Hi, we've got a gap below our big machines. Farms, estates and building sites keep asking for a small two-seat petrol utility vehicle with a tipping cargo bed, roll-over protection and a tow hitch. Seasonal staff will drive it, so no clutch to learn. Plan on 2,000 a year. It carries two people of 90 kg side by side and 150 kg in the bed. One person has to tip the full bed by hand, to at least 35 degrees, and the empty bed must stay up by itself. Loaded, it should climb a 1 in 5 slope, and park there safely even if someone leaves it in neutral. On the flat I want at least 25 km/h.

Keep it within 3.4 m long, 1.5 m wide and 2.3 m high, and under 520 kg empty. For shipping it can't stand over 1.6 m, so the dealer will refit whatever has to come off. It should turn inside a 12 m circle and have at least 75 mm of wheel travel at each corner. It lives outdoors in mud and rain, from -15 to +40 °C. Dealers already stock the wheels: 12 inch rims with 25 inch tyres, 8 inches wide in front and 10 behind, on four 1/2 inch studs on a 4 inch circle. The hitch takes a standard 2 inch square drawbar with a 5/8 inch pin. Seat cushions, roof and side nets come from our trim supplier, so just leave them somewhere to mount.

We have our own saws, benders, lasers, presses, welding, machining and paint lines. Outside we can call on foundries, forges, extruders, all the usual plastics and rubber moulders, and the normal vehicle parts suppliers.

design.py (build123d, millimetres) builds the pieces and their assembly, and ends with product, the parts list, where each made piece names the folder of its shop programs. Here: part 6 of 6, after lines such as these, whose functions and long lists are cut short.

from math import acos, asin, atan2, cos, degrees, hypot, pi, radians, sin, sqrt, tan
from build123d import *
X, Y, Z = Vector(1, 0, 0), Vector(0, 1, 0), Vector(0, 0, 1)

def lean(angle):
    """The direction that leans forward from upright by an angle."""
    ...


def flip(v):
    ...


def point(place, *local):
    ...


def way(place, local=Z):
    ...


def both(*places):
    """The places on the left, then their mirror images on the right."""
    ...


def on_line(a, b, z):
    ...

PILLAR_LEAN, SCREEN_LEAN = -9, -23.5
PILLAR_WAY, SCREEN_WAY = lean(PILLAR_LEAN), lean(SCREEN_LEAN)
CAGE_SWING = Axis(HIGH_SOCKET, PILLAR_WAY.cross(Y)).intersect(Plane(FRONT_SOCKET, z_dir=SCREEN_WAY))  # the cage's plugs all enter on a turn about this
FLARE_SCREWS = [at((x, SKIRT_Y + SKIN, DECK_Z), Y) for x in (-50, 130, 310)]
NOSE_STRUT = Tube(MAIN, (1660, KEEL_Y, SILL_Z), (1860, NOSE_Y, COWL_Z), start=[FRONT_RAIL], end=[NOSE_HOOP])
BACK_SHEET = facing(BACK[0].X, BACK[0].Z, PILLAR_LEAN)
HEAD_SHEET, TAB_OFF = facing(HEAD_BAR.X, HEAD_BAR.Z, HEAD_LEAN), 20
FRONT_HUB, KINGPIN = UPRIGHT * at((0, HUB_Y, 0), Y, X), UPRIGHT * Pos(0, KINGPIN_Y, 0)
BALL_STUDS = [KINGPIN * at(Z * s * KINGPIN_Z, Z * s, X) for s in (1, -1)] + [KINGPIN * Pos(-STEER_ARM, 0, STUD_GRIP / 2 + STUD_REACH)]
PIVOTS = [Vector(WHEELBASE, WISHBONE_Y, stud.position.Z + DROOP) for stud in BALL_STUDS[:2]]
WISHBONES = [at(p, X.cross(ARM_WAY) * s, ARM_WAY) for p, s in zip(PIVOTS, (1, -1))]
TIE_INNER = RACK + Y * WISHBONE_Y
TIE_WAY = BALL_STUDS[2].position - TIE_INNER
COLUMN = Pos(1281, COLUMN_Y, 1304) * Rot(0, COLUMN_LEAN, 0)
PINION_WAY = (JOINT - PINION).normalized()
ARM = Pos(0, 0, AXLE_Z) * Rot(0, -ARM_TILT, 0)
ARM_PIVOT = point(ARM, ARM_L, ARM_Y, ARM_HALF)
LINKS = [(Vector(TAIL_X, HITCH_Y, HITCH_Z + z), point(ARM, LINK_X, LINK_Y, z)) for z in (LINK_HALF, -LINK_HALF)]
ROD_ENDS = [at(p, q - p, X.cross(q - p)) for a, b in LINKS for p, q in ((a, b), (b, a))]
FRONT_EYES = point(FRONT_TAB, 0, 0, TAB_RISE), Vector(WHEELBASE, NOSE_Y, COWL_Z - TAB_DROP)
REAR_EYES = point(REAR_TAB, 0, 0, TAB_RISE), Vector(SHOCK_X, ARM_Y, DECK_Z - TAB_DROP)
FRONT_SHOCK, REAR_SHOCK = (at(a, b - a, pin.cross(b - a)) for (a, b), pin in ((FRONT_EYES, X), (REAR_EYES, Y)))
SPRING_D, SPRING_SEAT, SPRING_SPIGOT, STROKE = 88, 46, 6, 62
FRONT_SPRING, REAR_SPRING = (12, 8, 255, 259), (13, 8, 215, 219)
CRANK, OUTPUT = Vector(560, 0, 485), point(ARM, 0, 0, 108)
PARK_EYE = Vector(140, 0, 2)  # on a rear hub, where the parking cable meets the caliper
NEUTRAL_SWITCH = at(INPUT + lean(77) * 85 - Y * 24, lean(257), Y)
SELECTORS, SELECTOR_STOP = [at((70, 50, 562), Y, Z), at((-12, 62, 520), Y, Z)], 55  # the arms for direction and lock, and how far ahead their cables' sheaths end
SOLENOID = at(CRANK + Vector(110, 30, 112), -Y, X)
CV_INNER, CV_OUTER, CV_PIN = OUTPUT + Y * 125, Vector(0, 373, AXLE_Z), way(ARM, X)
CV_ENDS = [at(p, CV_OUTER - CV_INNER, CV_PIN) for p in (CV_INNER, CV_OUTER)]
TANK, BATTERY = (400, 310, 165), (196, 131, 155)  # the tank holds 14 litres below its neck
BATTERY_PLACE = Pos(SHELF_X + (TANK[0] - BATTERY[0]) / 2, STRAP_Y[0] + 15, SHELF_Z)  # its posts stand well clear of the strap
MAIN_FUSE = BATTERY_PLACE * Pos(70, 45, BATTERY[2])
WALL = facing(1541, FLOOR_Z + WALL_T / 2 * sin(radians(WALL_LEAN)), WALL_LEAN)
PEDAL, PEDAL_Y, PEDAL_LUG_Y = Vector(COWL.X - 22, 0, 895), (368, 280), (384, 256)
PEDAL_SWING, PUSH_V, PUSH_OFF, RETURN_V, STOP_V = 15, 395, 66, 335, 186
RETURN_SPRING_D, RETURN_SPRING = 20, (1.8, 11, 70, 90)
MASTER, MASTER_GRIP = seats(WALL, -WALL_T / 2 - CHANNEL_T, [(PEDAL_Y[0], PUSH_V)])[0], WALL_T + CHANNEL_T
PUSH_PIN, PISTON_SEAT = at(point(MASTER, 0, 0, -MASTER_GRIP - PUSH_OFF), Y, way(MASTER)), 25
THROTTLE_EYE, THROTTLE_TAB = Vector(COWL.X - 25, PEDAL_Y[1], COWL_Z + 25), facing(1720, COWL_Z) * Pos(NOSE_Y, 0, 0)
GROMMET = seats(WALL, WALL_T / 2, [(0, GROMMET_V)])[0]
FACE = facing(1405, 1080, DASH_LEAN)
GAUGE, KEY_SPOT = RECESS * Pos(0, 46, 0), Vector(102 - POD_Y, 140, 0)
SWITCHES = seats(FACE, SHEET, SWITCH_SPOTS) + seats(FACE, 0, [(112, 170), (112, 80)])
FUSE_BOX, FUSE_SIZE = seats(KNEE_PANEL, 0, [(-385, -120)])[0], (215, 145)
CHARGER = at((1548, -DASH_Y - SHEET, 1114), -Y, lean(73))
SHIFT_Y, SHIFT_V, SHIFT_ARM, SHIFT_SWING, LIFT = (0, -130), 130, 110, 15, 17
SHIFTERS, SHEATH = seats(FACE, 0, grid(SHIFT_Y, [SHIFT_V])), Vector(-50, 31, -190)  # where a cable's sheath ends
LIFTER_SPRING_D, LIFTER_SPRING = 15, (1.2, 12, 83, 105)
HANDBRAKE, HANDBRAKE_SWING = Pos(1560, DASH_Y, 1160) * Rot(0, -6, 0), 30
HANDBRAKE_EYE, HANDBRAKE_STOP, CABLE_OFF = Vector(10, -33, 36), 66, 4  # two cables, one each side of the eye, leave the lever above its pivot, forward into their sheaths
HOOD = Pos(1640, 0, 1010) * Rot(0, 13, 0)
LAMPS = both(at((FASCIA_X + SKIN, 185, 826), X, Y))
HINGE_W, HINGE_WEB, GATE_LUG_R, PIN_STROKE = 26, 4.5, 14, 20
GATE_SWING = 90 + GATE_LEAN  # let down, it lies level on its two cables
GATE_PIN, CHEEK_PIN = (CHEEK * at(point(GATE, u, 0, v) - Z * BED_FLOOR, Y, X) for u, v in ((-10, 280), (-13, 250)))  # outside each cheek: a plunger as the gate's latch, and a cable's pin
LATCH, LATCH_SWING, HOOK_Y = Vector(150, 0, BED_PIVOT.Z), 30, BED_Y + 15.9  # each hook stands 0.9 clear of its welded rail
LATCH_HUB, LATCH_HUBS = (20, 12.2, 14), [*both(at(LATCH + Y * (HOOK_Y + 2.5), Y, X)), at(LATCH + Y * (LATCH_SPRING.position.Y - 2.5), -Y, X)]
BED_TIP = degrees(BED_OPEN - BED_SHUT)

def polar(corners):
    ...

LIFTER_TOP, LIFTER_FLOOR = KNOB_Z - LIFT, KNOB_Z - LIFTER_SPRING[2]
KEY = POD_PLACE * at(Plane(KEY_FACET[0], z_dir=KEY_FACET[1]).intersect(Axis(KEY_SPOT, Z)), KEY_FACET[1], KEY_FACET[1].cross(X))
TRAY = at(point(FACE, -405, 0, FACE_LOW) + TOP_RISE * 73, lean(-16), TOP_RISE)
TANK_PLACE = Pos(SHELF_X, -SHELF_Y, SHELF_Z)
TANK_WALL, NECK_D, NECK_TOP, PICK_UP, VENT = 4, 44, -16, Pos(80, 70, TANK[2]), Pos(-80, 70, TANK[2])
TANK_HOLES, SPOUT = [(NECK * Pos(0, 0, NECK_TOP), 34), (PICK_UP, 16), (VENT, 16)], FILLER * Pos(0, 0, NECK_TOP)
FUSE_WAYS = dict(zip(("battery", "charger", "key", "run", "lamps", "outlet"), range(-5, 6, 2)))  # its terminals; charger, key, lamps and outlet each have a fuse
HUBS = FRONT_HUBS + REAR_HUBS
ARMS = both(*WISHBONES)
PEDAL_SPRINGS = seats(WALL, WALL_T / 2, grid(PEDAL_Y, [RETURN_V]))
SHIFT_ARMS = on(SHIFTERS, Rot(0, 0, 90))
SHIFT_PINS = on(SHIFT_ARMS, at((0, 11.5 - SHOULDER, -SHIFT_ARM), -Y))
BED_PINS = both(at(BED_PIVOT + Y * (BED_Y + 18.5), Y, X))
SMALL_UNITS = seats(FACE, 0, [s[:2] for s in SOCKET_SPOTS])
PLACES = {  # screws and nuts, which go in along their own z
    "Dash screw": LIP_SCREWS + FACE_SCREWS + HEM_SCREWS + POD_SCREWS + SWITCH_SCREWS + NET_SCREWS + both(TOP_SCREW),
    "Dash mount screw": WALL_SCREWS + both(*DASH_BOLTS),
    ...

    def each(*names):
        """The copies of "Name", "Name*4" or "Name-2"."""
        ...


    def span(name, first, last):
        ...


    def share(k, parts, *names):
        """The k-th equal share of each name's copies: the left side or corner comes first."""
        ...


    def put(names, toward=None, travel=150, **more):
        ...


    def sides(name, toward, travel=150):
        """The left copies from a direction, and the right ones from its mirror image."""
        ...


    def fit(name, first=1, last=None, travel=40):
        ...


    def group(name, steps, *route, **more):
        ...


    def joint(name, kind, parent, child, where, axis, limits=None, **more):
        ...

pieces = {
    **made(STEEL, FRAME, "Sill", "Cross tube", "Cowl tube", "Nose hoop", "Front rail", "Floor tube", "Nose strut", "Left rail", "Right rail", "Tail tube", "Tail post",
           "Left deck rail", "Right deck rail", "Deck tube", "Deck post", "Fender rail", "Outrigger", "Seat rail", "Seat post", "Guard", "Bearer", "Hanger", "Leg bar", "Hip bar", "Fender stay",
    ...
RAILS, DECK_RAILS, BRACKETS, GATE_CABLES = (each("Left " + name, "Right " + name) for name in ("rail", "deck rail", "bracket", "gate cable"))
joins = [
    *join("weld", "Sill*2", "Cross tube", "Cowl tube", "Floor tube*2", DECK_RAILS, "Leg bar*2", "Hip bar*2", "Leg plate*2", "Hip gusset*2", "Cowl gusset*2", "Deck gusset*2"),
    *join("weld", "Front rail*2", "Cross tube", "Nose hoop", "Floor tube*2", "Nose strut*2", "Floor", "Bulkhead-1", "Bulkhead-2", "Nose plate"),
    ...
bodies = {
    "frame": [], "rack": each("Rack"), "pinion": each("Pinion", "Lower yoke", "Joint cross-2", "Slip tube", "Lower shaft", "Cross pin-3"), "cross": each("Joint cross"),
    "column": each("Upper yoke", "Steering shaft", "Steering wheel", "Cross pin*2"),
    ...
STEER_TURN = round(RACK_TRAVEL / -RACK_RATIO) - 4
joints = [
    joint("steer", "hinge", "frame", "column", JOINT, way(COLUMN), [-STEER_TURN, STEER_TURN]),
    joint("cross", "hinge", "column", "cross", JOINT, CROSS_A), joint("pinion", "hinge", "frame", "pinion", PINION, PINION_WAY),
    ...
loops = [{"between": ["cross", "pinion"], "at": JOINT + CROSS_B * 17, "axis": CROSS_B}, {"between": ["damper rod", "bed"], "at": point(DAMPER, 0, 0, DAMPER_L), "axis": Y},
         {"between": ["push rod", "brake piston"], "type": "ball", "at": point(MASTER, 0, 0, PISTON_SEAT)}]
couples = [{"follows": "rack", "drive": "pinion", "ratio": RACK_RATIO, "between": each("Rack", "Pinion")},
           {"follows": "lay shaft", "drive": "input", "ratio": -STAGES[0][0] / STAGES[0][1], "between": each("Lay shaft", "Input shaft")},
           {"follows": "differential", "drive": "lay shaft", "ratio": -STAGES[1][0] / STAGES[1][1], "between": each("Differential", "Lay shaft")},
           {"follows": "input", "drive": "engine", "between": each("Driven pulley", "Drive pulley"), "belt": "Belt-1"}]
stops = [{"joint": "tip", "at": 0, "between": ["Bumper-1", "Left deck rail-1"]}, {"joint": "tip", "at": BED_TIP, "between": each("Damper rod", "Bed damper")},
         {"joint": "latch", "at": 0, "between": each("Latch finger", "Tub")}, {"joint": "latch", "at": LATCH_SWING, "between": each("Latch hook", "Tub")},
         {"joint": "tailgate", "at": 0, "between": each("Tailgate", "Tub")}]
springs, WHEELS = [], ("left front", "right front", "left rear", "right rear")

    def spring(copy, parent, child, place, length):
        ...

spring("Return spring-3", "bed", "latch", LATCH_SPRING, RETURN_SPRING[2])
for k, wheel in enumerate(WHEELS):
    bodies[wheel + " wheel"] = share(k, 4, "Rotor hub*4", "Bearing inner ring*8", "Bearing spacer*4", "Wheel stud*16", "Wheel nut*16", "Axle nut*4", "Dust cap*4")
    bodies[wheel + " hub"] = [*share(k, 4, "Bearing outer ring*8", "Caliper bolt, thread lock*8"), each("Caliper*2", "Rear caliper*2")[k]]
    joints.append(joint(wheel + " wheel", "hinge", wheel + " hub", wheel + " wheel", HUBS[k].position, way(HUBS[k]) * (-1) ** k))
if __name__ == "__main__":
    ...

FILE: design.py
    for k, (side, m) in enumerate((("left", Vector), ("right", flip))):
        def mine(*names):
            return share(k, 2, *names)
        front, rear, s = side + " front", side + " rear", (-1) ** k
        bodies[front + " wheel"] += mine("Front rim*2", "Front tyre*2", "Axle bolt*2", "Axle washer*2")
        bodies[front + " hub"] += mine("Knuckle*2", "Ball joint stud*4", "Ball joint nut*4", "Tie rod stud*2", "Tie rod nut*2")
        for j, level_name in enumerate(("upper", "lower")):
            arm, link = f"{side} {level_name} wishbone", f"{side} {level_name} link"
            bodies[arm] = share(2 * k + j, 4, "Pivot tube*4", "Wishbone tube*8", "Wishbone plate*4", "Bushing*8", "Ball joint socket*4", "Socket clip*4")
            bodies[link] = share(2 * k + j, 4, "Radius arm*4", "Link rod end*8", "Link jam nut*8")
            joints += [joint(arm, "hinge", "frame", arm, m(PIVOTS[j]), X * s, [0, 15]), joint(link, "ball", "frame", link, m(LINKS[j][0]), m(LINKS[j][1] - LINKS[j][0]).normalized())]
            loops.append({"between": [link, rear + " hub"], "type": "ball", "at": m(LINKS[j][1])})
        bodies[side + " upper wishbone"] += mine("Shock rib*4") + [f"Shock bolt-{2 * k + 1}", f"Shock nut-{2 * k + 1}"]
        bodies[rear + " wheel"] += mine("Rear rim*2", "Rear tyre*2", "Outer joint*2")
        bodies[rear + " hub"] += [*mine("Upper tube*2", "Lower tube*2", "Arm web*2", "Link ear*2", "Link gusset*4", "Arm tab*4", "Arm bung*2", "Arm rod end*2", "Arm jam nut*2", "Carrier*2", "Carrier bolt, thread lock*8"), BRACKETS[k],
                                  f"Shock bolt-{2 * k + 5}", f"Shock nut-{2 * k + 5}", f"Rear shock ball-{2 * k + 1}",
                                  *mine("Link ball*8", "Link bolt*8", "Link nut*8")[1::2], *share(4 * k + 1, 8, "Link spacer*16"), *share(4 * k + 3, 8, "Link spacer*16")]
        for body, piece in (("tie rod", "Tie rod"), ("front damper", "Front shock body"), ("front piston", "Front shock rod"), ("rear damper", "Rear shock body"),
                            ("rear piston", "Rear shock rod"), ("inner joint", "Inner joint"), ("drive shaft", "Drive shaft"), ("gate pin", "Plunger pin")):
            bodies[f"{side} {body}"] = mine(piece + "*2")
        bodies[front + " damper"] += mine("Front preload ring*2")
        bodies[rear + " damper"] += mine("Rear preload ring*2")
        bodies[side + " bed pin"] = mine("Clevis pin*2", "Wire clip*2")
        bodies[side + " inner cage"], bodies[side + " outer cage"] = ([c] for c in mine("Joint cage*4"))
        joints += [
            joint(side + " kingpin", "ball", side + " lower wishbone", front + " hub", m(BALL_STUDS[1].position), way(KINGPIN)),
            joint(side + " tie rod", "ball", "rack", side + " tie rod", m(TIE_INNER), m(TIE_WAY).normalized()),
            joint(front + " damper", "hinge", "frame", front + " damper", m(FRONT_EYES[1]), X),
            joint(front + " piston", "slide", front + " damper", front + " piston", m(FRONT_EYES[0]), m(way(FRONT_SHOCK)), [0, STROKE]),
            joint(side + " trailing arm", "ball", "frame", rear + " hub", m(ARM_PIVOT), Y),
            joint(rear + " damper", "ball", "frame", rear + " damper", m(REAR_EYES[1]), way(REAR_SHOCK)),
            joint(rear + " piston", "slide", rear + " damper", rear + " piston", m(REAR_EYES[0]), way(REAR_SHOCK), [0, STROKE]),
            joint(side + " plunge", "slide", "differential", side + " inner joint", m(CV_INNER), Y * s, [-5, 18]),
            joint(side + " inner cage", "hinge", side + " inner joint", side + " inner cage", m(CV_INNER), CV_PIN),
            joint(side + " drive shaft", "hinge", side + " inner cage", side + " drive shaft", m(CV_INNER), m(way(CV_ENDS[0], Y))),
            joint(side + " outer cage", "hinge", side + " drive shaft", side + " outer cage", m(CV_OUTER), m(way(CV_ENDS[0], Y))),
            joint(side + " bed pin", "hinge", "frame", side + " bed pin", BED_PINS[k].position, Y, slack=True),
            joint(side + " gate pin", "slide", "bed", side + " gate pin", m(GATE_PIN.position), m(way(GATE_PIN)), [0, PIN_STROKE], holds_by=mine("Plunger body*2", "Plunger pin*2")),
        ]
        loops += [
            {"between": [side + " upper wishbone", front + " hub"], "type": "ball", "at": m(BALL_STUDS[0].position)},
            {"between": [side + " tie rod", front + " hub"], "type": "ball", "at": m(BALL_STUDS[2].position)},
            {"between": [front + " piston", side + " upper wishbone"], "at": m(FRONT_EYES[0]), "axis": X},
            {"between": [rear + " piston", rear + " hub"], "type": "ball", "at": m(REAR_EYES[0])},
            *[{"between": [side + " outer cage", rear + " wheel"], "at": m(CV_OUTER + CV_PIN * r), "axis": CV_PIN} for r in (-26, 26)],
        ]
        for name, place, coil in ((front, FRONT_SHOCK, FRONT_SPRING), (rear, REAR_SHOCK, REAR_SPRING)):
            spring(f"{name.split()[1].title()} spring-{k + 1}", name + " piston", name + " damper", both(place * Pos(0, 0, SPRING_SEAT))[k], coil[2])

    for k, (pedal, lever) in enumerate((("brake pedal", "direction"), ("throttle pedal", "lock"))):
        bodies[pedal] = share(k, 2, "Pedal arm*2", "Pedal hub*2", "Pedal pad*2") + each("Pedal bush*4")[k::2]
        bodies[lever + " lever"], bodies[lever + " lifter"] = share(k, 2, "Shift arm*2", "Shift rod*2", "Shift knob*2"), [f"Lifter-{k + 1}"]
        bodies[lever + " selector"] = [f"Selector arm-{k + 1}"]
        couples.append({"follows": lever + " selector", "drive": lever, "ratio": -1, "cable": True})
        joints += [joint(pedal, "hinge", "frame", pedal, PEDAL, -Y, [0, PEDAL_SWING]), joint(lever + " selector", "hinge", "frame", lever + " selector", SELECTORS[k].position, Y),
                   joint(lever, "hinge", "frame", lever + " lever", SHIFT_PINS[k].position, Y, [(k - 1) * SHIFT_SWING, SHIFT_SWING], after={lever + " lifter": LIFT}, holds_by=[f"Lifter-{k + 1}", "Dash face-1"]),
                   joint(lever + " lifter", "slide", lever + " lever", lever + " lifter", SHIFTERS[k].position, way(SHIFTERS[k]), [0, LIFT])]
        stops += [{"joint": pedal, "at": 0, "between": [f"Pedal arm-{k + 1}", "Cowl tube-1"]}, {"joint": pedal, "at": PEDAL_SWING, "between": [f"Pedal arm-{k + 1}", f"Bumper-{k + 3}"]}]
        spring(f"Return spring-{k + 1}", "frame", pedal, PEDAL_SPRINGS[k], RETURN_SPRING[2])
        spring(f"Lifter spring-{k + 1}", lever + " lifter", lever + " lever", SHIFTERS[k] * Pos(0, 0, LIFTER_FLOOR), LIFTER_SPRING[2])
    joints.append(joint("push rod", "hinge", "brake pedal", "push rod", PUSH_PIN.position, Y))

    def corner(k):
        """A hub, built up on its knuckle or carrier."""
        out = way(HUBS[k])
        rings = [put([f"Bearing outer ring-{n}", f"Bearing inner ring-{n}"], out * (-1) ** n, 80) for n in (2 * k + 1, 2 * k + 2)]
        studs = [put(span("Wheel stud", 4 * k + 1, 4 * k + 4), -out, 80)]
        return [put(each("Knuckle*2", "Carrier*2")[k]), rings[0], put(f"Bearing spacer-{k + 1}", out, 80), rings[1],
                *group(WHEELS[k] + " rotor", [put(f"Rotor hub-{k + 1}"), *studs], out, 80),
                put(each("Caliper*2", "Rear caliper*2")[k], way(HUBS[k], X), 80), *fit("Caliper bolt, thread lock", 2 * k + 1, 2 * k + 2)]

    def bolted(name, first=1, last=None, travel=80):
        return fit(name + " bolt", first, last, travel) + fit(name + " nut", first, last, 30)

    order = [
        # The frame, in its jig
        put("Cross tube"), put("Left rail", (-1, 0, -0.4)), put("Tail tube", -Y), put("Right rail", (-1, -1, -0.2)),
        *group("keel", [put("Front rail*2"), put("Bulkhead*2", along="Front rail-1")], X), *sides("Floor tube*2", Y),
        put(["Seat post*4", "Deck post*2", "Tail post*2"], Z), put("Nose strut*2", Z), put("Guard", (1, 0, 1)), put("Bearer*2", Z, 300),
        put("Engine plate", -Z), put("Engine stop", Z), put("Floor", Z), *group("wall", [put("Firewall"), put("Pedal channel", X)], Z), put("Shelf*2", Z), put(["Hanger*2", "Battery stop*2"], Z),
        put("Arm lug*4", (-1, 0, 0.5)), put("Damper boss", Y),
        put("Hitch plate-1", -X), put("Hitch plate-2", X), put("Axle plate*2", Z), put("Receiver", -X), put("Receiver collar", -X),

        *group("deck", [put("Deck tube"), put("Left deck rail", Y), put("Right deck rail", -Y), *sides("Outrigger*2", Y), *sides("Fender rail*2", (-1, 1, 0)), put("Seat rail", X),
                        put(span("Shock tab", 5, 8), -Z), put(["Bed lug*4", "Seat pad*4"], Z), *sides("Latch pin*2", -Y)], Z),
        *group("nose", [put("Nose hoop"), put("Cowl tube", -X), put(span("Shock tab", 1, 4), -Z), put("Pedal lug*2", -Z), put(["Column lug*2", "Handbrake plate", "Throttle tab", "Fender stay"], Z)], Z),
        put("Nose plate", X), *sides("Fender bracket*2", Y), *sides("Fender plate*2", Y), *sides("Sill*2", Y),
        put("Leg plate*2", (-1, 0, 1)), put("Leg bar*2", (-1, 0, 1)), put("Dash tab*2", Z), put("Hip bar*2", (1, 0, 0.6)), put(["Net tab-3", "Net tab-6"], (1, 0, 0.6)), *sides("Hip gusset*2", Y),
        *sides("Cowl gusset*2", -X, 300), *sides("Deck gusset*2", (1, -1, -1), 60),
        # Supply and drive
        put("Tunnel", path=[X * -450, Z * 40, X * -320, Z * 600]), *fit("Tunnel screw"),
        put("Left skirt", path=[X * -40, Y * 400]), put("Right skirt", path=[X * -40, Y * -400]),
        *group("tank", [put("Fuel tank"), put("Filler spout", way(SPOUT)), put(["Hose grommet*2", "Tank liner*2"], Z, 200), put("Vent valve", Z), put("Tank strap*2", Z, 200)], path=[Y * 422, Z * 400]),
        *group("battery", [put("Battery"), put("Battery liner", Z, 200), put("Battery strap", Z, 200)], path=[Z * 28, Y * -380, Z * 400]), *bolted("Strap", travel=40), put("Main fuse", Z),
        *group("transaxle", [put(["Transaxle", "Input shaft", "Lay shaft", "Differential", "Selector arm*2"]), put("Rear backplate", Y), *fit("Case screw, locking patch", 5), put("Driven pulley", Y),
                             put("Shaft washer-2", Y), *fit("Shaft bolt, thread lock", 2)], Z, 600),
        put("Axle shim*2", (-0.2, 0, 1), 250), *fit("Transaxle bolt, thread lock"),
        *group("engine", [put(["Engine", "Crankshaft"]), put("Isolator*4", -Z), *fit("Mount nut", 6, travel=18), put("Isolator-5", -X), put("Front backplate", Y), *fit("Case screw, locking patch", 1, 4),
                          put("Drive pulley", Y), put("Shaft washer-1", Y), *fit("Shaft bolt, thread lock", 1, 1)], Z, 600),
        *fit("Mount nut", 1, 4), put("Mount nut-5", path=[X * -75, Z * -250]),
        put("Belt", in_place="wound"),  # with the covers off, the driven pulley is sprung open and the belt is walked over its rim
        put("Front cover", Z, 600), put("Rear cover", Y, 550), *fit("Guard screw"), put("Grommet", way(GROMMET)),
        put(["Bed damper", "Damper rod"], path=[X * -50, Z * 300]), *fit("Damper screw, thread lock", 1, 1), put("Heat shield", Z),
        *group("seat bar", [put("Seat bar"), put("Belt buckle*2", X), *bolted("Buckle")], Z), *fit("Seat bolt"), put("Seat nut*2", path=[Z * -25, X * 50, Z * 400]),
        put(["Rack housing", "Rack", "Pinion", "Tie rod*2", "Tie rod stud*2"], path=[(-25, 0, 120), Y * 900]), *fit("Rack bolt, thread lock"),
    ]
    for k, (side, m) in enumerate((("left", Vector), ("right", flip))):
        def mine(*names):
            return share(k, 2, *names)

        def ours(name, parts=2, part=0):
            n = len(PLACES[name]) // parts
            return name, (part + k) * n + 1, (part + k + 1) * n
        out = m(Y)
        order += [
            put(mine("Inner joint*2", "Joint cage*4", "Drive shaft*2", "Outer joint*2"), out),
            *group(side + " trailing arm", [put([BRACKETS[k]]), put(mine("Link ear*2"), -out), put(mine("Link gusset*4"), -out), put(mine("Upper tube*2"), X), put(mine("Arm web*2"), out), put(mine("Lower tube*2"), -way(ARM)),
                                            put(mine("Arm bung*2"), way(ARM, X)), put(mine("Arm tab*4"), Z),
                                            *group(side + " arm end", [put(mine("Arm rod end*2", "Arm ball*2")), put(mine("Arm jam nut*2"), -way(ARM, X))], way(ARM, X))],
                   turn={"at": ARM.position, "axis": Y, "angle": 8}, path=[out * 230, Z * -300]),
            put(mine("Arm bolt*2"), path=[out * -160, Z * -300]), *fit(*ours("Arm nut")),
            *group(side + " rear hub", corner(2 + k), out), put(mine("Carrier bolt, thread lock*8")[:2], path=[out * -90, X * -500]), put(mine("Carrier bolt, thread lock*8")[2:], path=[out * -110, Z * -300]), *fit(*ours("Axle nut", 4, 2)),
        ]
        for n in (2 * k + 2, 2 * k + 1):
            ends = [(2 * n - 1, -1), (2 * n, 1)]
            along = way(both(*ROD_ENDS[::2])[n - 1])
            steps = [s for e, d in ends for s in group(f"link end {e}", [put([f"Link rod end-{e}", f"Link ball-{e}"]), put(f"Link jam nut-{e}", along * -d)], along * d)]
            route = {"path": [Z * 60]} if n % 2 else {"turn": {"at": m(LINKS[1][0]), "axis": X, "angle": -22 * out.Y}, "path": [out * 45]}
            order += [*group(f"link {n}", [put(f"Radius arm-{n}"), *steps], **route),
                      put(span("Link spacer", 4 * n - 3, 4 * n - 2), X.cross(along) * out.Y), put(span("Link spacer", 4 * n - 1, 4 * n), way(ARM)),
                      *fit("Link bolt", 2 * n - 1, 2 * n, 80), *fit("Link nut", 2 * n - 1, 2 * n - 1, 30), put(f"Link nut-{2 * n}", path=[way(ARM, X) * 25, out * -70, Z * -400])]
        order += [*group(side + " rear shock", [put(mine("Rear shock rod*2", "Rear shock body*2", "Rear shock ball*4")), put(mine("Rear spring*2"), way(REAR_SHOCK), 400),
                                               put(mine("Rear preload ring*2"), way(REAR_SHOCK))], path=[X * 45, out * 400]),
                  *bolted("Shock", 2 * k + 5, 2 * k + 6)]
        hub = corner(k) + [put(mine("Axle washer*2"), -out), *fit(*ours("Axle bolt"), 150), *fit(*ours("Axle nut", 4)), put(mine("Ball joint nut*4"), -way(KINGPIN, X))]
        for n, toward in ((2 * k + 1, way(KINGPIN)), (2 * k + 2, -way(KINGPIN))):
            arm = ARMS[n - 1]
            steps = [put(f"Pivot tube-{n}"), put(span("Wishbone tube", 2 * n - 1, 2 * n), way(arm, X)), put(f"Wishbone plate-{n}", way(arm)),
                     *([put(mine("Shock rib*4"), way(arm))] if n % 2 else []), put(f"Bushing-{2 * n - 1}", X), put(f"Bushing-{2 * n}", -X), put(f"Sleeve-{n}", X, 200),
                     put([f"Ball joint socket-{n}", f"Ball joint stud-{n}"], -way(arm)), put(f"Socket clip-{n}", way(arm), 10)]
            hub += group(f"wishbone {n}", steps, toward, 60)
        order += [*group(side + " front corner", hub, path=[way(KINGPIN) * -32, out * 450]), put(mine("Caster shim*4"), Z, 60),
                  *bolted("Pivot", 2 * k + 1, 2 * k + 2, 220), *fit(*ours("Tie rod nut"))]
        order += [*group(side + " front shock", [put(mine("Front shock rod*2", "Front shock body*2")), put(mine("Front spring*2"), m(way(FRONT_SHOCK)), 400),
                                                put(mine("Front preload ring*2"), m(way(FRONT_SHOCK)))], out),
                  *bolted("Shock", 2 * k + 1, 2 * k + 2)]

    COLUMN_WAY, WALL_WAY, FACE_WAY = way(COLUMN), way(WALL, Y), way(FACE, Y)
    order += [
        # Controls and dash
        put(["Master cylinder", "Master piston", "Push rod"], -WALL_WAY), *fit("Master bolt, thread lock"), put(span("Bumper", 3, 4), WALL_WAY), *fit("Pedal screw"), put("Return spring*2", WALL_WAY),
        *group("pedals", [put("Pedal sleeve"), *[s for n in (1, 2) for s in group(f"pedal {n}", [
            put(f"Pedal arm-{n}"), put(f"Pedal hub-{n}", Y), put(f"Pedal pad-{n}", -X), put(f"Pedal bush-{n}", Y), put(f"Pedal bush-{n + 2}", -Y)], Y * (3 - 2 * n))]], -X),
        put("Pedal bolt", path=[Y * 153, X * -600]), put("Pedal nut", path=[Y * -30, X * -600]), put("Pedal pin", Y, 40), put("Pedal clip", -Y, 10),
        put(["Lower yoke", "Slip tube", "Lower shaft", "Joint cross*2", "Upper yoke"], path=[PINION_WAY * 150, Y * -6, PINION_WAY * 650]), *fit("Cross pin", 3),
        *group("column", [put("Pivot tube-5"), *sides("Column plate*2", Y), put("Bushing-9", COLUMN_WAY), put("Bushing-10", -COLUMN_WAY)], COLUMN_WAY), *fit("Column bolt, thread lock"),
        put("Steering shaft", COLUMN_WAY, 300), *fit("Cross pin", 1, 1), put(["Handbrake base", "Handbrake lever"], Z), *fit("Handbrake bolt, thread lock"),
        *group("dash", [put("Knee panel"), put("Left dash end", Y), put("Right dash end", -Y), put("Fuse box", way(FUSE_BOX)), put("Charging block", -Y), *fit("Charger screw")],
               (-1, 0, -0.3), 300), *fit("Dash mount screw"),
        *group("face", [put("Dash face"), put("Shift bracket*2", -FACE_WAY),
                        *[s for n in (1, 2) for s in group(f"shifter {n}", [put(f"Shift arm-{n}"), put(f"Shift rod-{n}", FACE_WAY)], -FACE_WAY, 230)],
                        *fit("Shoulder screw", 1, 2), *fit("Shoulder nut", 1, 2), put("Lifter*2", FACE_WAY), put("Lifter spring*2", FACE_WAY), put("Shift knob*2", FACE_WAY),
                        put(["Switch panel", "Light panel", "Net", "Outlet", "Dash plug", "Square plug"], FACE_WAY), put(["Switch blank*10", "Light switch"], FACE_WAY)], COLUMN_WAY, 250),
        *group("dash top", [put("Dash top"), put("Cup holder", way(TRAY)), *bolted("Tray", travel=40)], Z, 300),
        *group("pod", [put("Column pod"), put("Gauge", way(GAUGE), 60), put("Key switch", way(KEY), 60)], COLUMN_WAY), *fit("Dash screw"), put("Steering wheel", COLUMN_WAY), *fit("Cross pin", 2, 2),
        # Panels, cage, bed and wheels
        put("Seat surround", Z, 500), put("Fuel cap", way(SPOUT)),
        put("Left flare", Y), put("Right flare", -Y), put(["Left fender top", "Right fender top"], Z, 60), put("Corner cover*2", Z), put("Fascia", X), *bolted("Fascia", travel=40), put("Headlamp*2", X), put("Hood", way(HOOD), 300), put("Left fender", Y), put("Right fender", -Y),
        *fit("Body screw"), *fit("Frame bolt", travel=50), *bolted("Skirt", travel=40),
        *[put(f"Frame nut-{n}", path=[way(s) * -20, Z * -90, way(s) * 300]) for n, s in enumerate(both(*FLARE_SCREWS), 1)], *fit("Frame nut", 7, travel=30),
        *group("back frame", [put("Pillar-1"), put("Back rail*2", -Y), put("Pillar-2", -Y), put(["Cage plug-1", "Cage plug-4"], -PILLAR_WAY), put(["Belt plate*2", "Belt tab*2", "Back tab*2"], way(BACK_SHEET, Y)), put(["Net tab-1", "Net tab-4"], X),
                              put("Belt retractor*2", way(BACK_SHEET, Y)), *bolted("Belt")], PILLAR_WAY),
        *group("cage", [put("Hoop-1"), put("Cage bar*2", -Y), put("Hoop-2", -Y), put("Grab handle", lean(SCREEN_LEAN - 90)), put(["Net tab-2", "Net tab-5"], lean(SCREEN_LEAN - 90)), put("Cage gusset*2", -X), put("Roof tab*5", Z), put("Corner tab*2", way(HEAD_SHEET, Y)),
                        put(["Cage plug-2", "Cage plug-5"], -PILLAR_WAY), put(["Cage plug-3", "Cage plug-6"], -SCREEN_WAY)], Z, turn={"at": CAGE_SWING, "axis": Y, "angle": 1.3}),
        *[put(f"Cage nut-{n}", path=[X * 60, way(PLACES["Cage nut"][n - 1]) * 200, X * 400]) for n in (1, 2, 4, 5)], put(["Cage nut-3", "Cage nut-6"], X, 60), *fit("Cage bolt", travel=80),
        *group("bed", [put("Bed beam-1"), put("Bed rail*5", X), put("Bed beam-2", X), *sides("Gate lug*2", Y), put("Edge beam", Z), put(["Spring tab", "Damper lug"], -Z),
                       *[s for n, arm in enumerate(each("Latch hook*2", "Latch finger"), 1) for s in group(f"latch {n}", [put(arm), put(f"Latch hub-{n}", way(LATCH_HUBS[n - 1]))], Z)],
                       put("Latch rod", Y, 900), *fit("Hook pin"), put("Bumper*2", -Z), *fit("Bed screw", travel=25), put("Return spring-3", -Z),
                       put("Tub", Z, 350), put("Bed washer*8", Z), *bolted("Bed", travel=90), *bolted("Edge"),
                       *[put([f"Plunger body-{n}", f"Plunger pin-{n}"], way(pin), 40) for n, pin in enumerate(both(GATE_PIN), 1)], *sides("Plunger nut*2", -way(GATE_PIN), 30),
                       *group("tailgate", [put("Tailgate"), *sides("Gate bush*2", -Y, 30)], -X, aside={f"Plunger pin-{n}": way(pin) * PIN_STROKE for n, pin in enumerate(both(GATE_PIN), 1)}),
                       *fit("Gate screw"), *fit("Gate nut"), put(GATE_CABLES, -X), *[put(f"Cable pin-{n}", path=[way(pin) * 40, X * (-100 if n % 2 else 100), Z * 200]) for n, pin in enumerate(PLACES["Cable pin"], 1)],
                       put("Cable clip*4", -X)], path=[X * 25, Z * 120]),
        put("Damper screw, thread lock-2", path=[Y * 32, Z * -130, Y * -150, X * -400]),
        *[put(f"Clevis pin-{n}", path=[way(pin) * 70, X * -150, Z * -250]) for n, pin in enumerate(BED_PINS, 1)], put("Wire clip*2", X),
        *[s for k, tyre_name in enumerate(each("Front tyre*2", "Rear tyre*2")) for s in (put(f"Dust cap-{k + 1}", way(HUBS[k])), put([tyre_name, tyre_name.replace("tyre", "rim")], way(HUBS[k]), 300))],
        *fit("Wheel nut"),
    ]

    def cable(d, finish, *stations):
        """A cable through points of the frame, or (body, point)."""
        held = [s if isinstance(s, tuple) and isinstance(s[0], str) else ("frame", s) for s in stations]
        points = [Vector(p) for _, p in held]
        ways = [((b - p).normalized() if b != p else Vector()) + ((p - a).normalized() if a != p else Vector()) for a, p, b in zip(points[:1] + points, points, points[1:] + points[-1:])]
        return {"d": d, "finish": finish, "through": [[body, p, w.normalized()] for (body, _), p, w in zip(held, points, ways)]}

    def lead(unit, side, deep=35):
        """From a terminal, straight back."""
        return [point(unit, 5 * side, 0, -deep - z) for z in (7, 25)]

    def loom(k, first=0, last=None):
        """The k-th lane from the dash through the grommet and the tunnel to the engine bay."""
        u, v = polar([(10 if k else 0, 36 * k)])[0]
        route = [(point(GROMMET, 0, 0, 45), Z), (point(GROMMET, 0, 0, -20), Z), ((1722, 0, 790), X), ((1690, 0, 600), X), ((1590, 0, 475), Z), ((1300, 0, 465), Z), ((950, 0, 465), Z), ((860, 0, 465), Z)]
        return [Vector(p) + Y * u + side * v for p, side in route[first:last]]

    RED, LEAD = "#b3261e plastic", "black rubber"
    PLUS, MINUS = ([point(BATTERY_PLACE, x, 45, BATTERY[2] + 10), point(BATTERY_PLACE, x + 10, -70, BATTERY[2] + 12), Vector(790 + x / 3, 255, 740), Vector(800, 120, 540)] for x in (70, -70))
    FUSED = [point(MAIN_FUSE, -58, -12, 14), point(MAIN_FUSE, -58, -115, 14), (790, 255, 740), (800, 120, 540)]
    EARTH, INTAKE = CRANK + Vector(125, 20, -121), CRANK + Vector(-230, -65, 127)
    STARTER_STUD, START = ([point(SOLENOID, x, 0, z) for z in (-35, 0)] for x in (10, -10))
    FUSES = {name: lead(FUSE_BOX, k, 30) for name, k in FUSE_WAYS.items()}
    IGNITION = CRANK + Vector(85, -60, 10)
    UNDER_DASH, OVER_ENGINE = Vector(1590, -60, 1060), [(770, -20, 600), (560, -90, 660)]
    PAST_ENGINE = [Vector(p) for p in ((800, -150, 420), (700, -220, 400), (480, -220, 400), (340, -185, 420))]  # low on the right, away from the silencer
    STUDS = [[point(CHARGER, 0, v, z) for z in (-13, -50)] for v in (22, -22)]
    FRONT_PORT, REAR_PORT = (point(MASTER, 0, -16, z) for z in (120, 70))
    BRAKES = [(WHEELS[k] + " hub", point(hub, 103, 0, -12)) for k, hub in enumerate(HUBS)]
    # A front brake hose is tied to the nose struts and across the upper wishbone, and loops from there to its caliper
    HOSE_TIE = on_line(*NOSE_STRUT.points, 720) + X * 26
    HOSE_LOOP = [*[("upper wishbone", point(WISHBONES[0], *p)) for p in ((25, 52, 17), (75, -45, 18), (110, -140, 10))], ("front hub", point(FRONT_HUB, 103, 0, -50))]
    cables = [
        cable(8, RED, *PLUS[:3], (760, 90, 620), *STARTER_STUD), cable(8, LEAD, *MINUS, (740, 40, 390), EARTH),
        cable(4, RED, *FUSES["battery"], UNDER_DASH, *loom(1), *FUSED[::-1]),
        cable(3, RED, *FUSES["key"], UNDER_DASH + Z * 30, *lead(KEY, -1)[::-1]), cable(3, RED, *lead(KEY, 1), UNDER_DASH + Z * 40, *FUSES["run"][::-1]),
        # The key's terminals: battery, start, run. The start wire goes through the neutral switch to the solenoid's coil
        cable(3, RED, *lead(KEY, 0), (1570, 150, 1080), *loom(2), *[p + Z * 24 for p in PAST_ENGINE], (255, -60, 510), *lead(NEUTRAL_SWITCH, -1, -7)[::-1]),
        cable(3, RED, *lead(NEUTRAL_SWITCH, 1, -7), (262, -56, 514), *[p + Z * 30 for p in PAST_ENGINE[::-1]], (740, 80, 640), *START),
        cable(3, RED, *lead(KEY, 1), (1570, 150, 1090), *loom(10), (760, -60, 490), IGNITION),
        cable(3, RED, *lead(KEY, 1), *lead(GAUGE, 1)[::-1]), cable(3, RED, *FUSES["outlet"], (1540, -150, 1080), *lead(SMALL_UNITS[0], 1)[::-1]),
        cable(3, RED, *FUSES["lamps"], UNDER_DASH + Z * 50, (1560, 200, 1190), (1530, 370, 1200), *lead(SWITCHES[7], 1, 22)[::-1]),
        cable(3, RED, *lead(SWITCHES[7], -1, 22), (1560, 400, 1170), (1580, 150, 1100), *loom(3, 0, 2), (1950, 60, 860), *lead(LAMPS[0], 1, 55)[::-1]),
        cable(3, RED, *lead(LAMPS[0], 1, 55), *lead(LAMPS[1], 1, 55)[::-1]), cable(3, LEAD, *lead(LAMPS[0], -1, 55), *lead(LAMPS[1], -1, 55)[::-1]),
        cable(3, LEAD, *lead(LAMPS[1], -1, 55), (1950, -60, 850), *loom(3, 2), *MINUS[::-1]),
        cable(3, LEAD, *lead(GAUGE, -1), (1530, 150, 1200), *lead(SMALL_UNITS[0], -1)[::-1]), cable(3, LEAD, *lead(SMALL_UNITS[0], -1), UNDER_DASH - Z * 20, *loom(4), *MINUS[::-1]),
        cable(4, RED, *STUDS[0], *FUSES["charger"][::-1]), cable(4, LEAD, *STUDS[1], UNDER_DASH - Z * 40, *loom(5), *MINUS[::-1]),
        # Throttle, shift, lock and parking cables
        cable(5, LEAD, *[("throttle pedal", THROTTLE_EYE - Y * y) for y in (0, 9)], *[(THROTTLE_TAB.position.X + x, THROTTLE_EYE.Y, THROTTLE_EYE.Z) for x in (0, 30)], (1800, 180, 1000), (1780, 50, 900), *loom(6, 2), *OVER_ENGINE, INTAKE),
        *[cable(6, LEAD, *[(lever + " lever", point(arm, SHEATH.X, y, -SHIFT_ARM - 4)) for y in (8, SHEATH.Y)], point(arm, SHEATH), point(arm, SHEATH - Z * 30),
                (1760, -20 - 60 * k, 1030), (1765, -10 - 20 * k, 900), *loom(7 + k, 2), *[p + Z * 8 * (k + 1) for p in PAST_ENGINE], (270, -30 + 20 * k, 450), (240, 55 + 18 * k, 540), (200, 62 + 18 * k, 612), (150, 62 + 18 * k, 612),
                *[point(selector, -SHEATH.X, SELECTOR_STOP + u, 12) for u in (15, 0)], *[(lever + " selector", point(selector, -SHEATH.X, 0, z)) for z in (12, 2)])
          for k, (lever, arm, selector) in enumerate(zip(("direction", "lock"), SHIFT_ARMS, SELECTORS))],
        *[cable(6, LEAD, ("handbrake", point(HANDBRAKE, HANDBRAKE_EYE + Y * (CABLE_OFF * s))), *[point(HANDBRAKE, HANDBRAKE_STOP + x, HANDBRAKE_EYE.Y + CABLE_OFF * s, HANDBRAKE_EYE.Z) for x in (-8, 8)],
                *[Vector(p) + Z * (CABLE_OFF * s) for p in ((1680, 480, 1170), (1700, 300, 1150), (1640, 120, 1080))], *[p + Y * (3 * s) for p in loom(0)],
                (830, 185 * s, 485), (700, 315 * s, 505), *[(WHEELS[k] + " hub", p) for p in ((400, 366 * s, 425), (190, 370 * s, 336), point(HUBS[k], PARK_EYE))])
          for k, s in ((2, 1), (3, -1))],
        # Brake lines in two circuits; fuel hose, and the tank's vent to the air cleaner
        *[cable(6, LEAD, FRONT_PORT, (1790, 300, 715), *[HOSE_TIE, flip(HOSE_TIE)][:k + 1], *[(f"{side} {body}", m(p)) for body, p in HOSE_LOOP], BRAKES[k])
          for k, (side, m) in enumerate((("left", Vector), ("right", flip)))],
        *[cable(6, LEAD, REAR_PORT, (1730, 150, 690), *loom(9, 3), (830, 170 * s, 500), (700, 300 * s, 520), (WHEELS[k] + " hub", (400, 355 * s, 440)), BRAKES[k]) for k, s in ((2, 1), (3, -1))],
        cable(10, LEAD, *[point(TANK_PLACE * PICK_UP, 0, 0, z) for z in (12 - TANK[2], -20, 12)], (670, -245, 815), (600, -170, 790), (470, -130, 650), (385, -80, 625), INTAKE),
        cable(6, LEAD, *[point(TANK_PLACE * VENT, 0, y, 7) for y in (10, 40)], (500, -190, 805), (400, -150, 770), CRANK + Vector(-205, -130, 265)),
    ]

    product = {
        "name": "Two-seat petrol utility vehicle, 4x2", "yearly": 2000, "cables": cables,
        "pieces": pieces, "bodies": bodies, "joins": joins, "joints": joints, "stops": stops, "loops": loops, "couples": couples, "springs": springs, "order": order,
        "slings": [[c, "bed", "tailgate"] for c in GATE_CABLES],
        "rolls": {"along": X, "wheels": [[w + " wheel", t] for w, t in zip(WHEELS, each("Front tyre*2", "Rear tyre*2"))], "driven_by": "left rear wheel"},
        "show": [{"move": {"steer": STEER_TURN, **{w + " piston": 4 for w in WHEELS[:2]}}, "light": True, "seconds": 0.7},
                 {"move": {"steer": 0, **{w + " piston": 0 for w in WHEELS[:2]}, "direction lifter": LIFT}, "seconds": 0.6},
                 {"move": {"direction": SHIFT_SWING}, "seconds": 0.3}, {"move": {"direction lifter": 8, "throttle pedal": PEDAL_SWING}, "seconds": 0.3},
                 *[{"move": {"engine": 1500 * k, **{w + " piston": 35 * (k == n // 2 + 1) for n, w in enumerate(WHEELS)}}, "seconds": 0.6, "steady": True} for k in (1, 2, 3)],
                 {"move": {"throttle pedal": 0, "brake pedal": PEDAL_SWING}, "seconds": 0.3},
                 {"move": {"brake pedal": 0, "handbrake": HANDBRAKE_SWING, "latch": LATCH_SWING, "left gate pin": PIN_STROKE, "right gate pin": PIN_STROKE}, "seconds": 0.5},
                 {"move": {"tip": int(BED_TIP), "tailgate": GATE_SWING}, "seconds": 1.7}],
        "carries": [{"on": ["Tub-1"], "newtons": 1800}, {"on": ["Seat rail-1"], "newtons": 1800}],
        "spec": {"grams": 420000, "volts": 12, "mates": [[f"Rotor hub-{k + 1}", "PCD 101.6"] for k in range(4)]},
    }
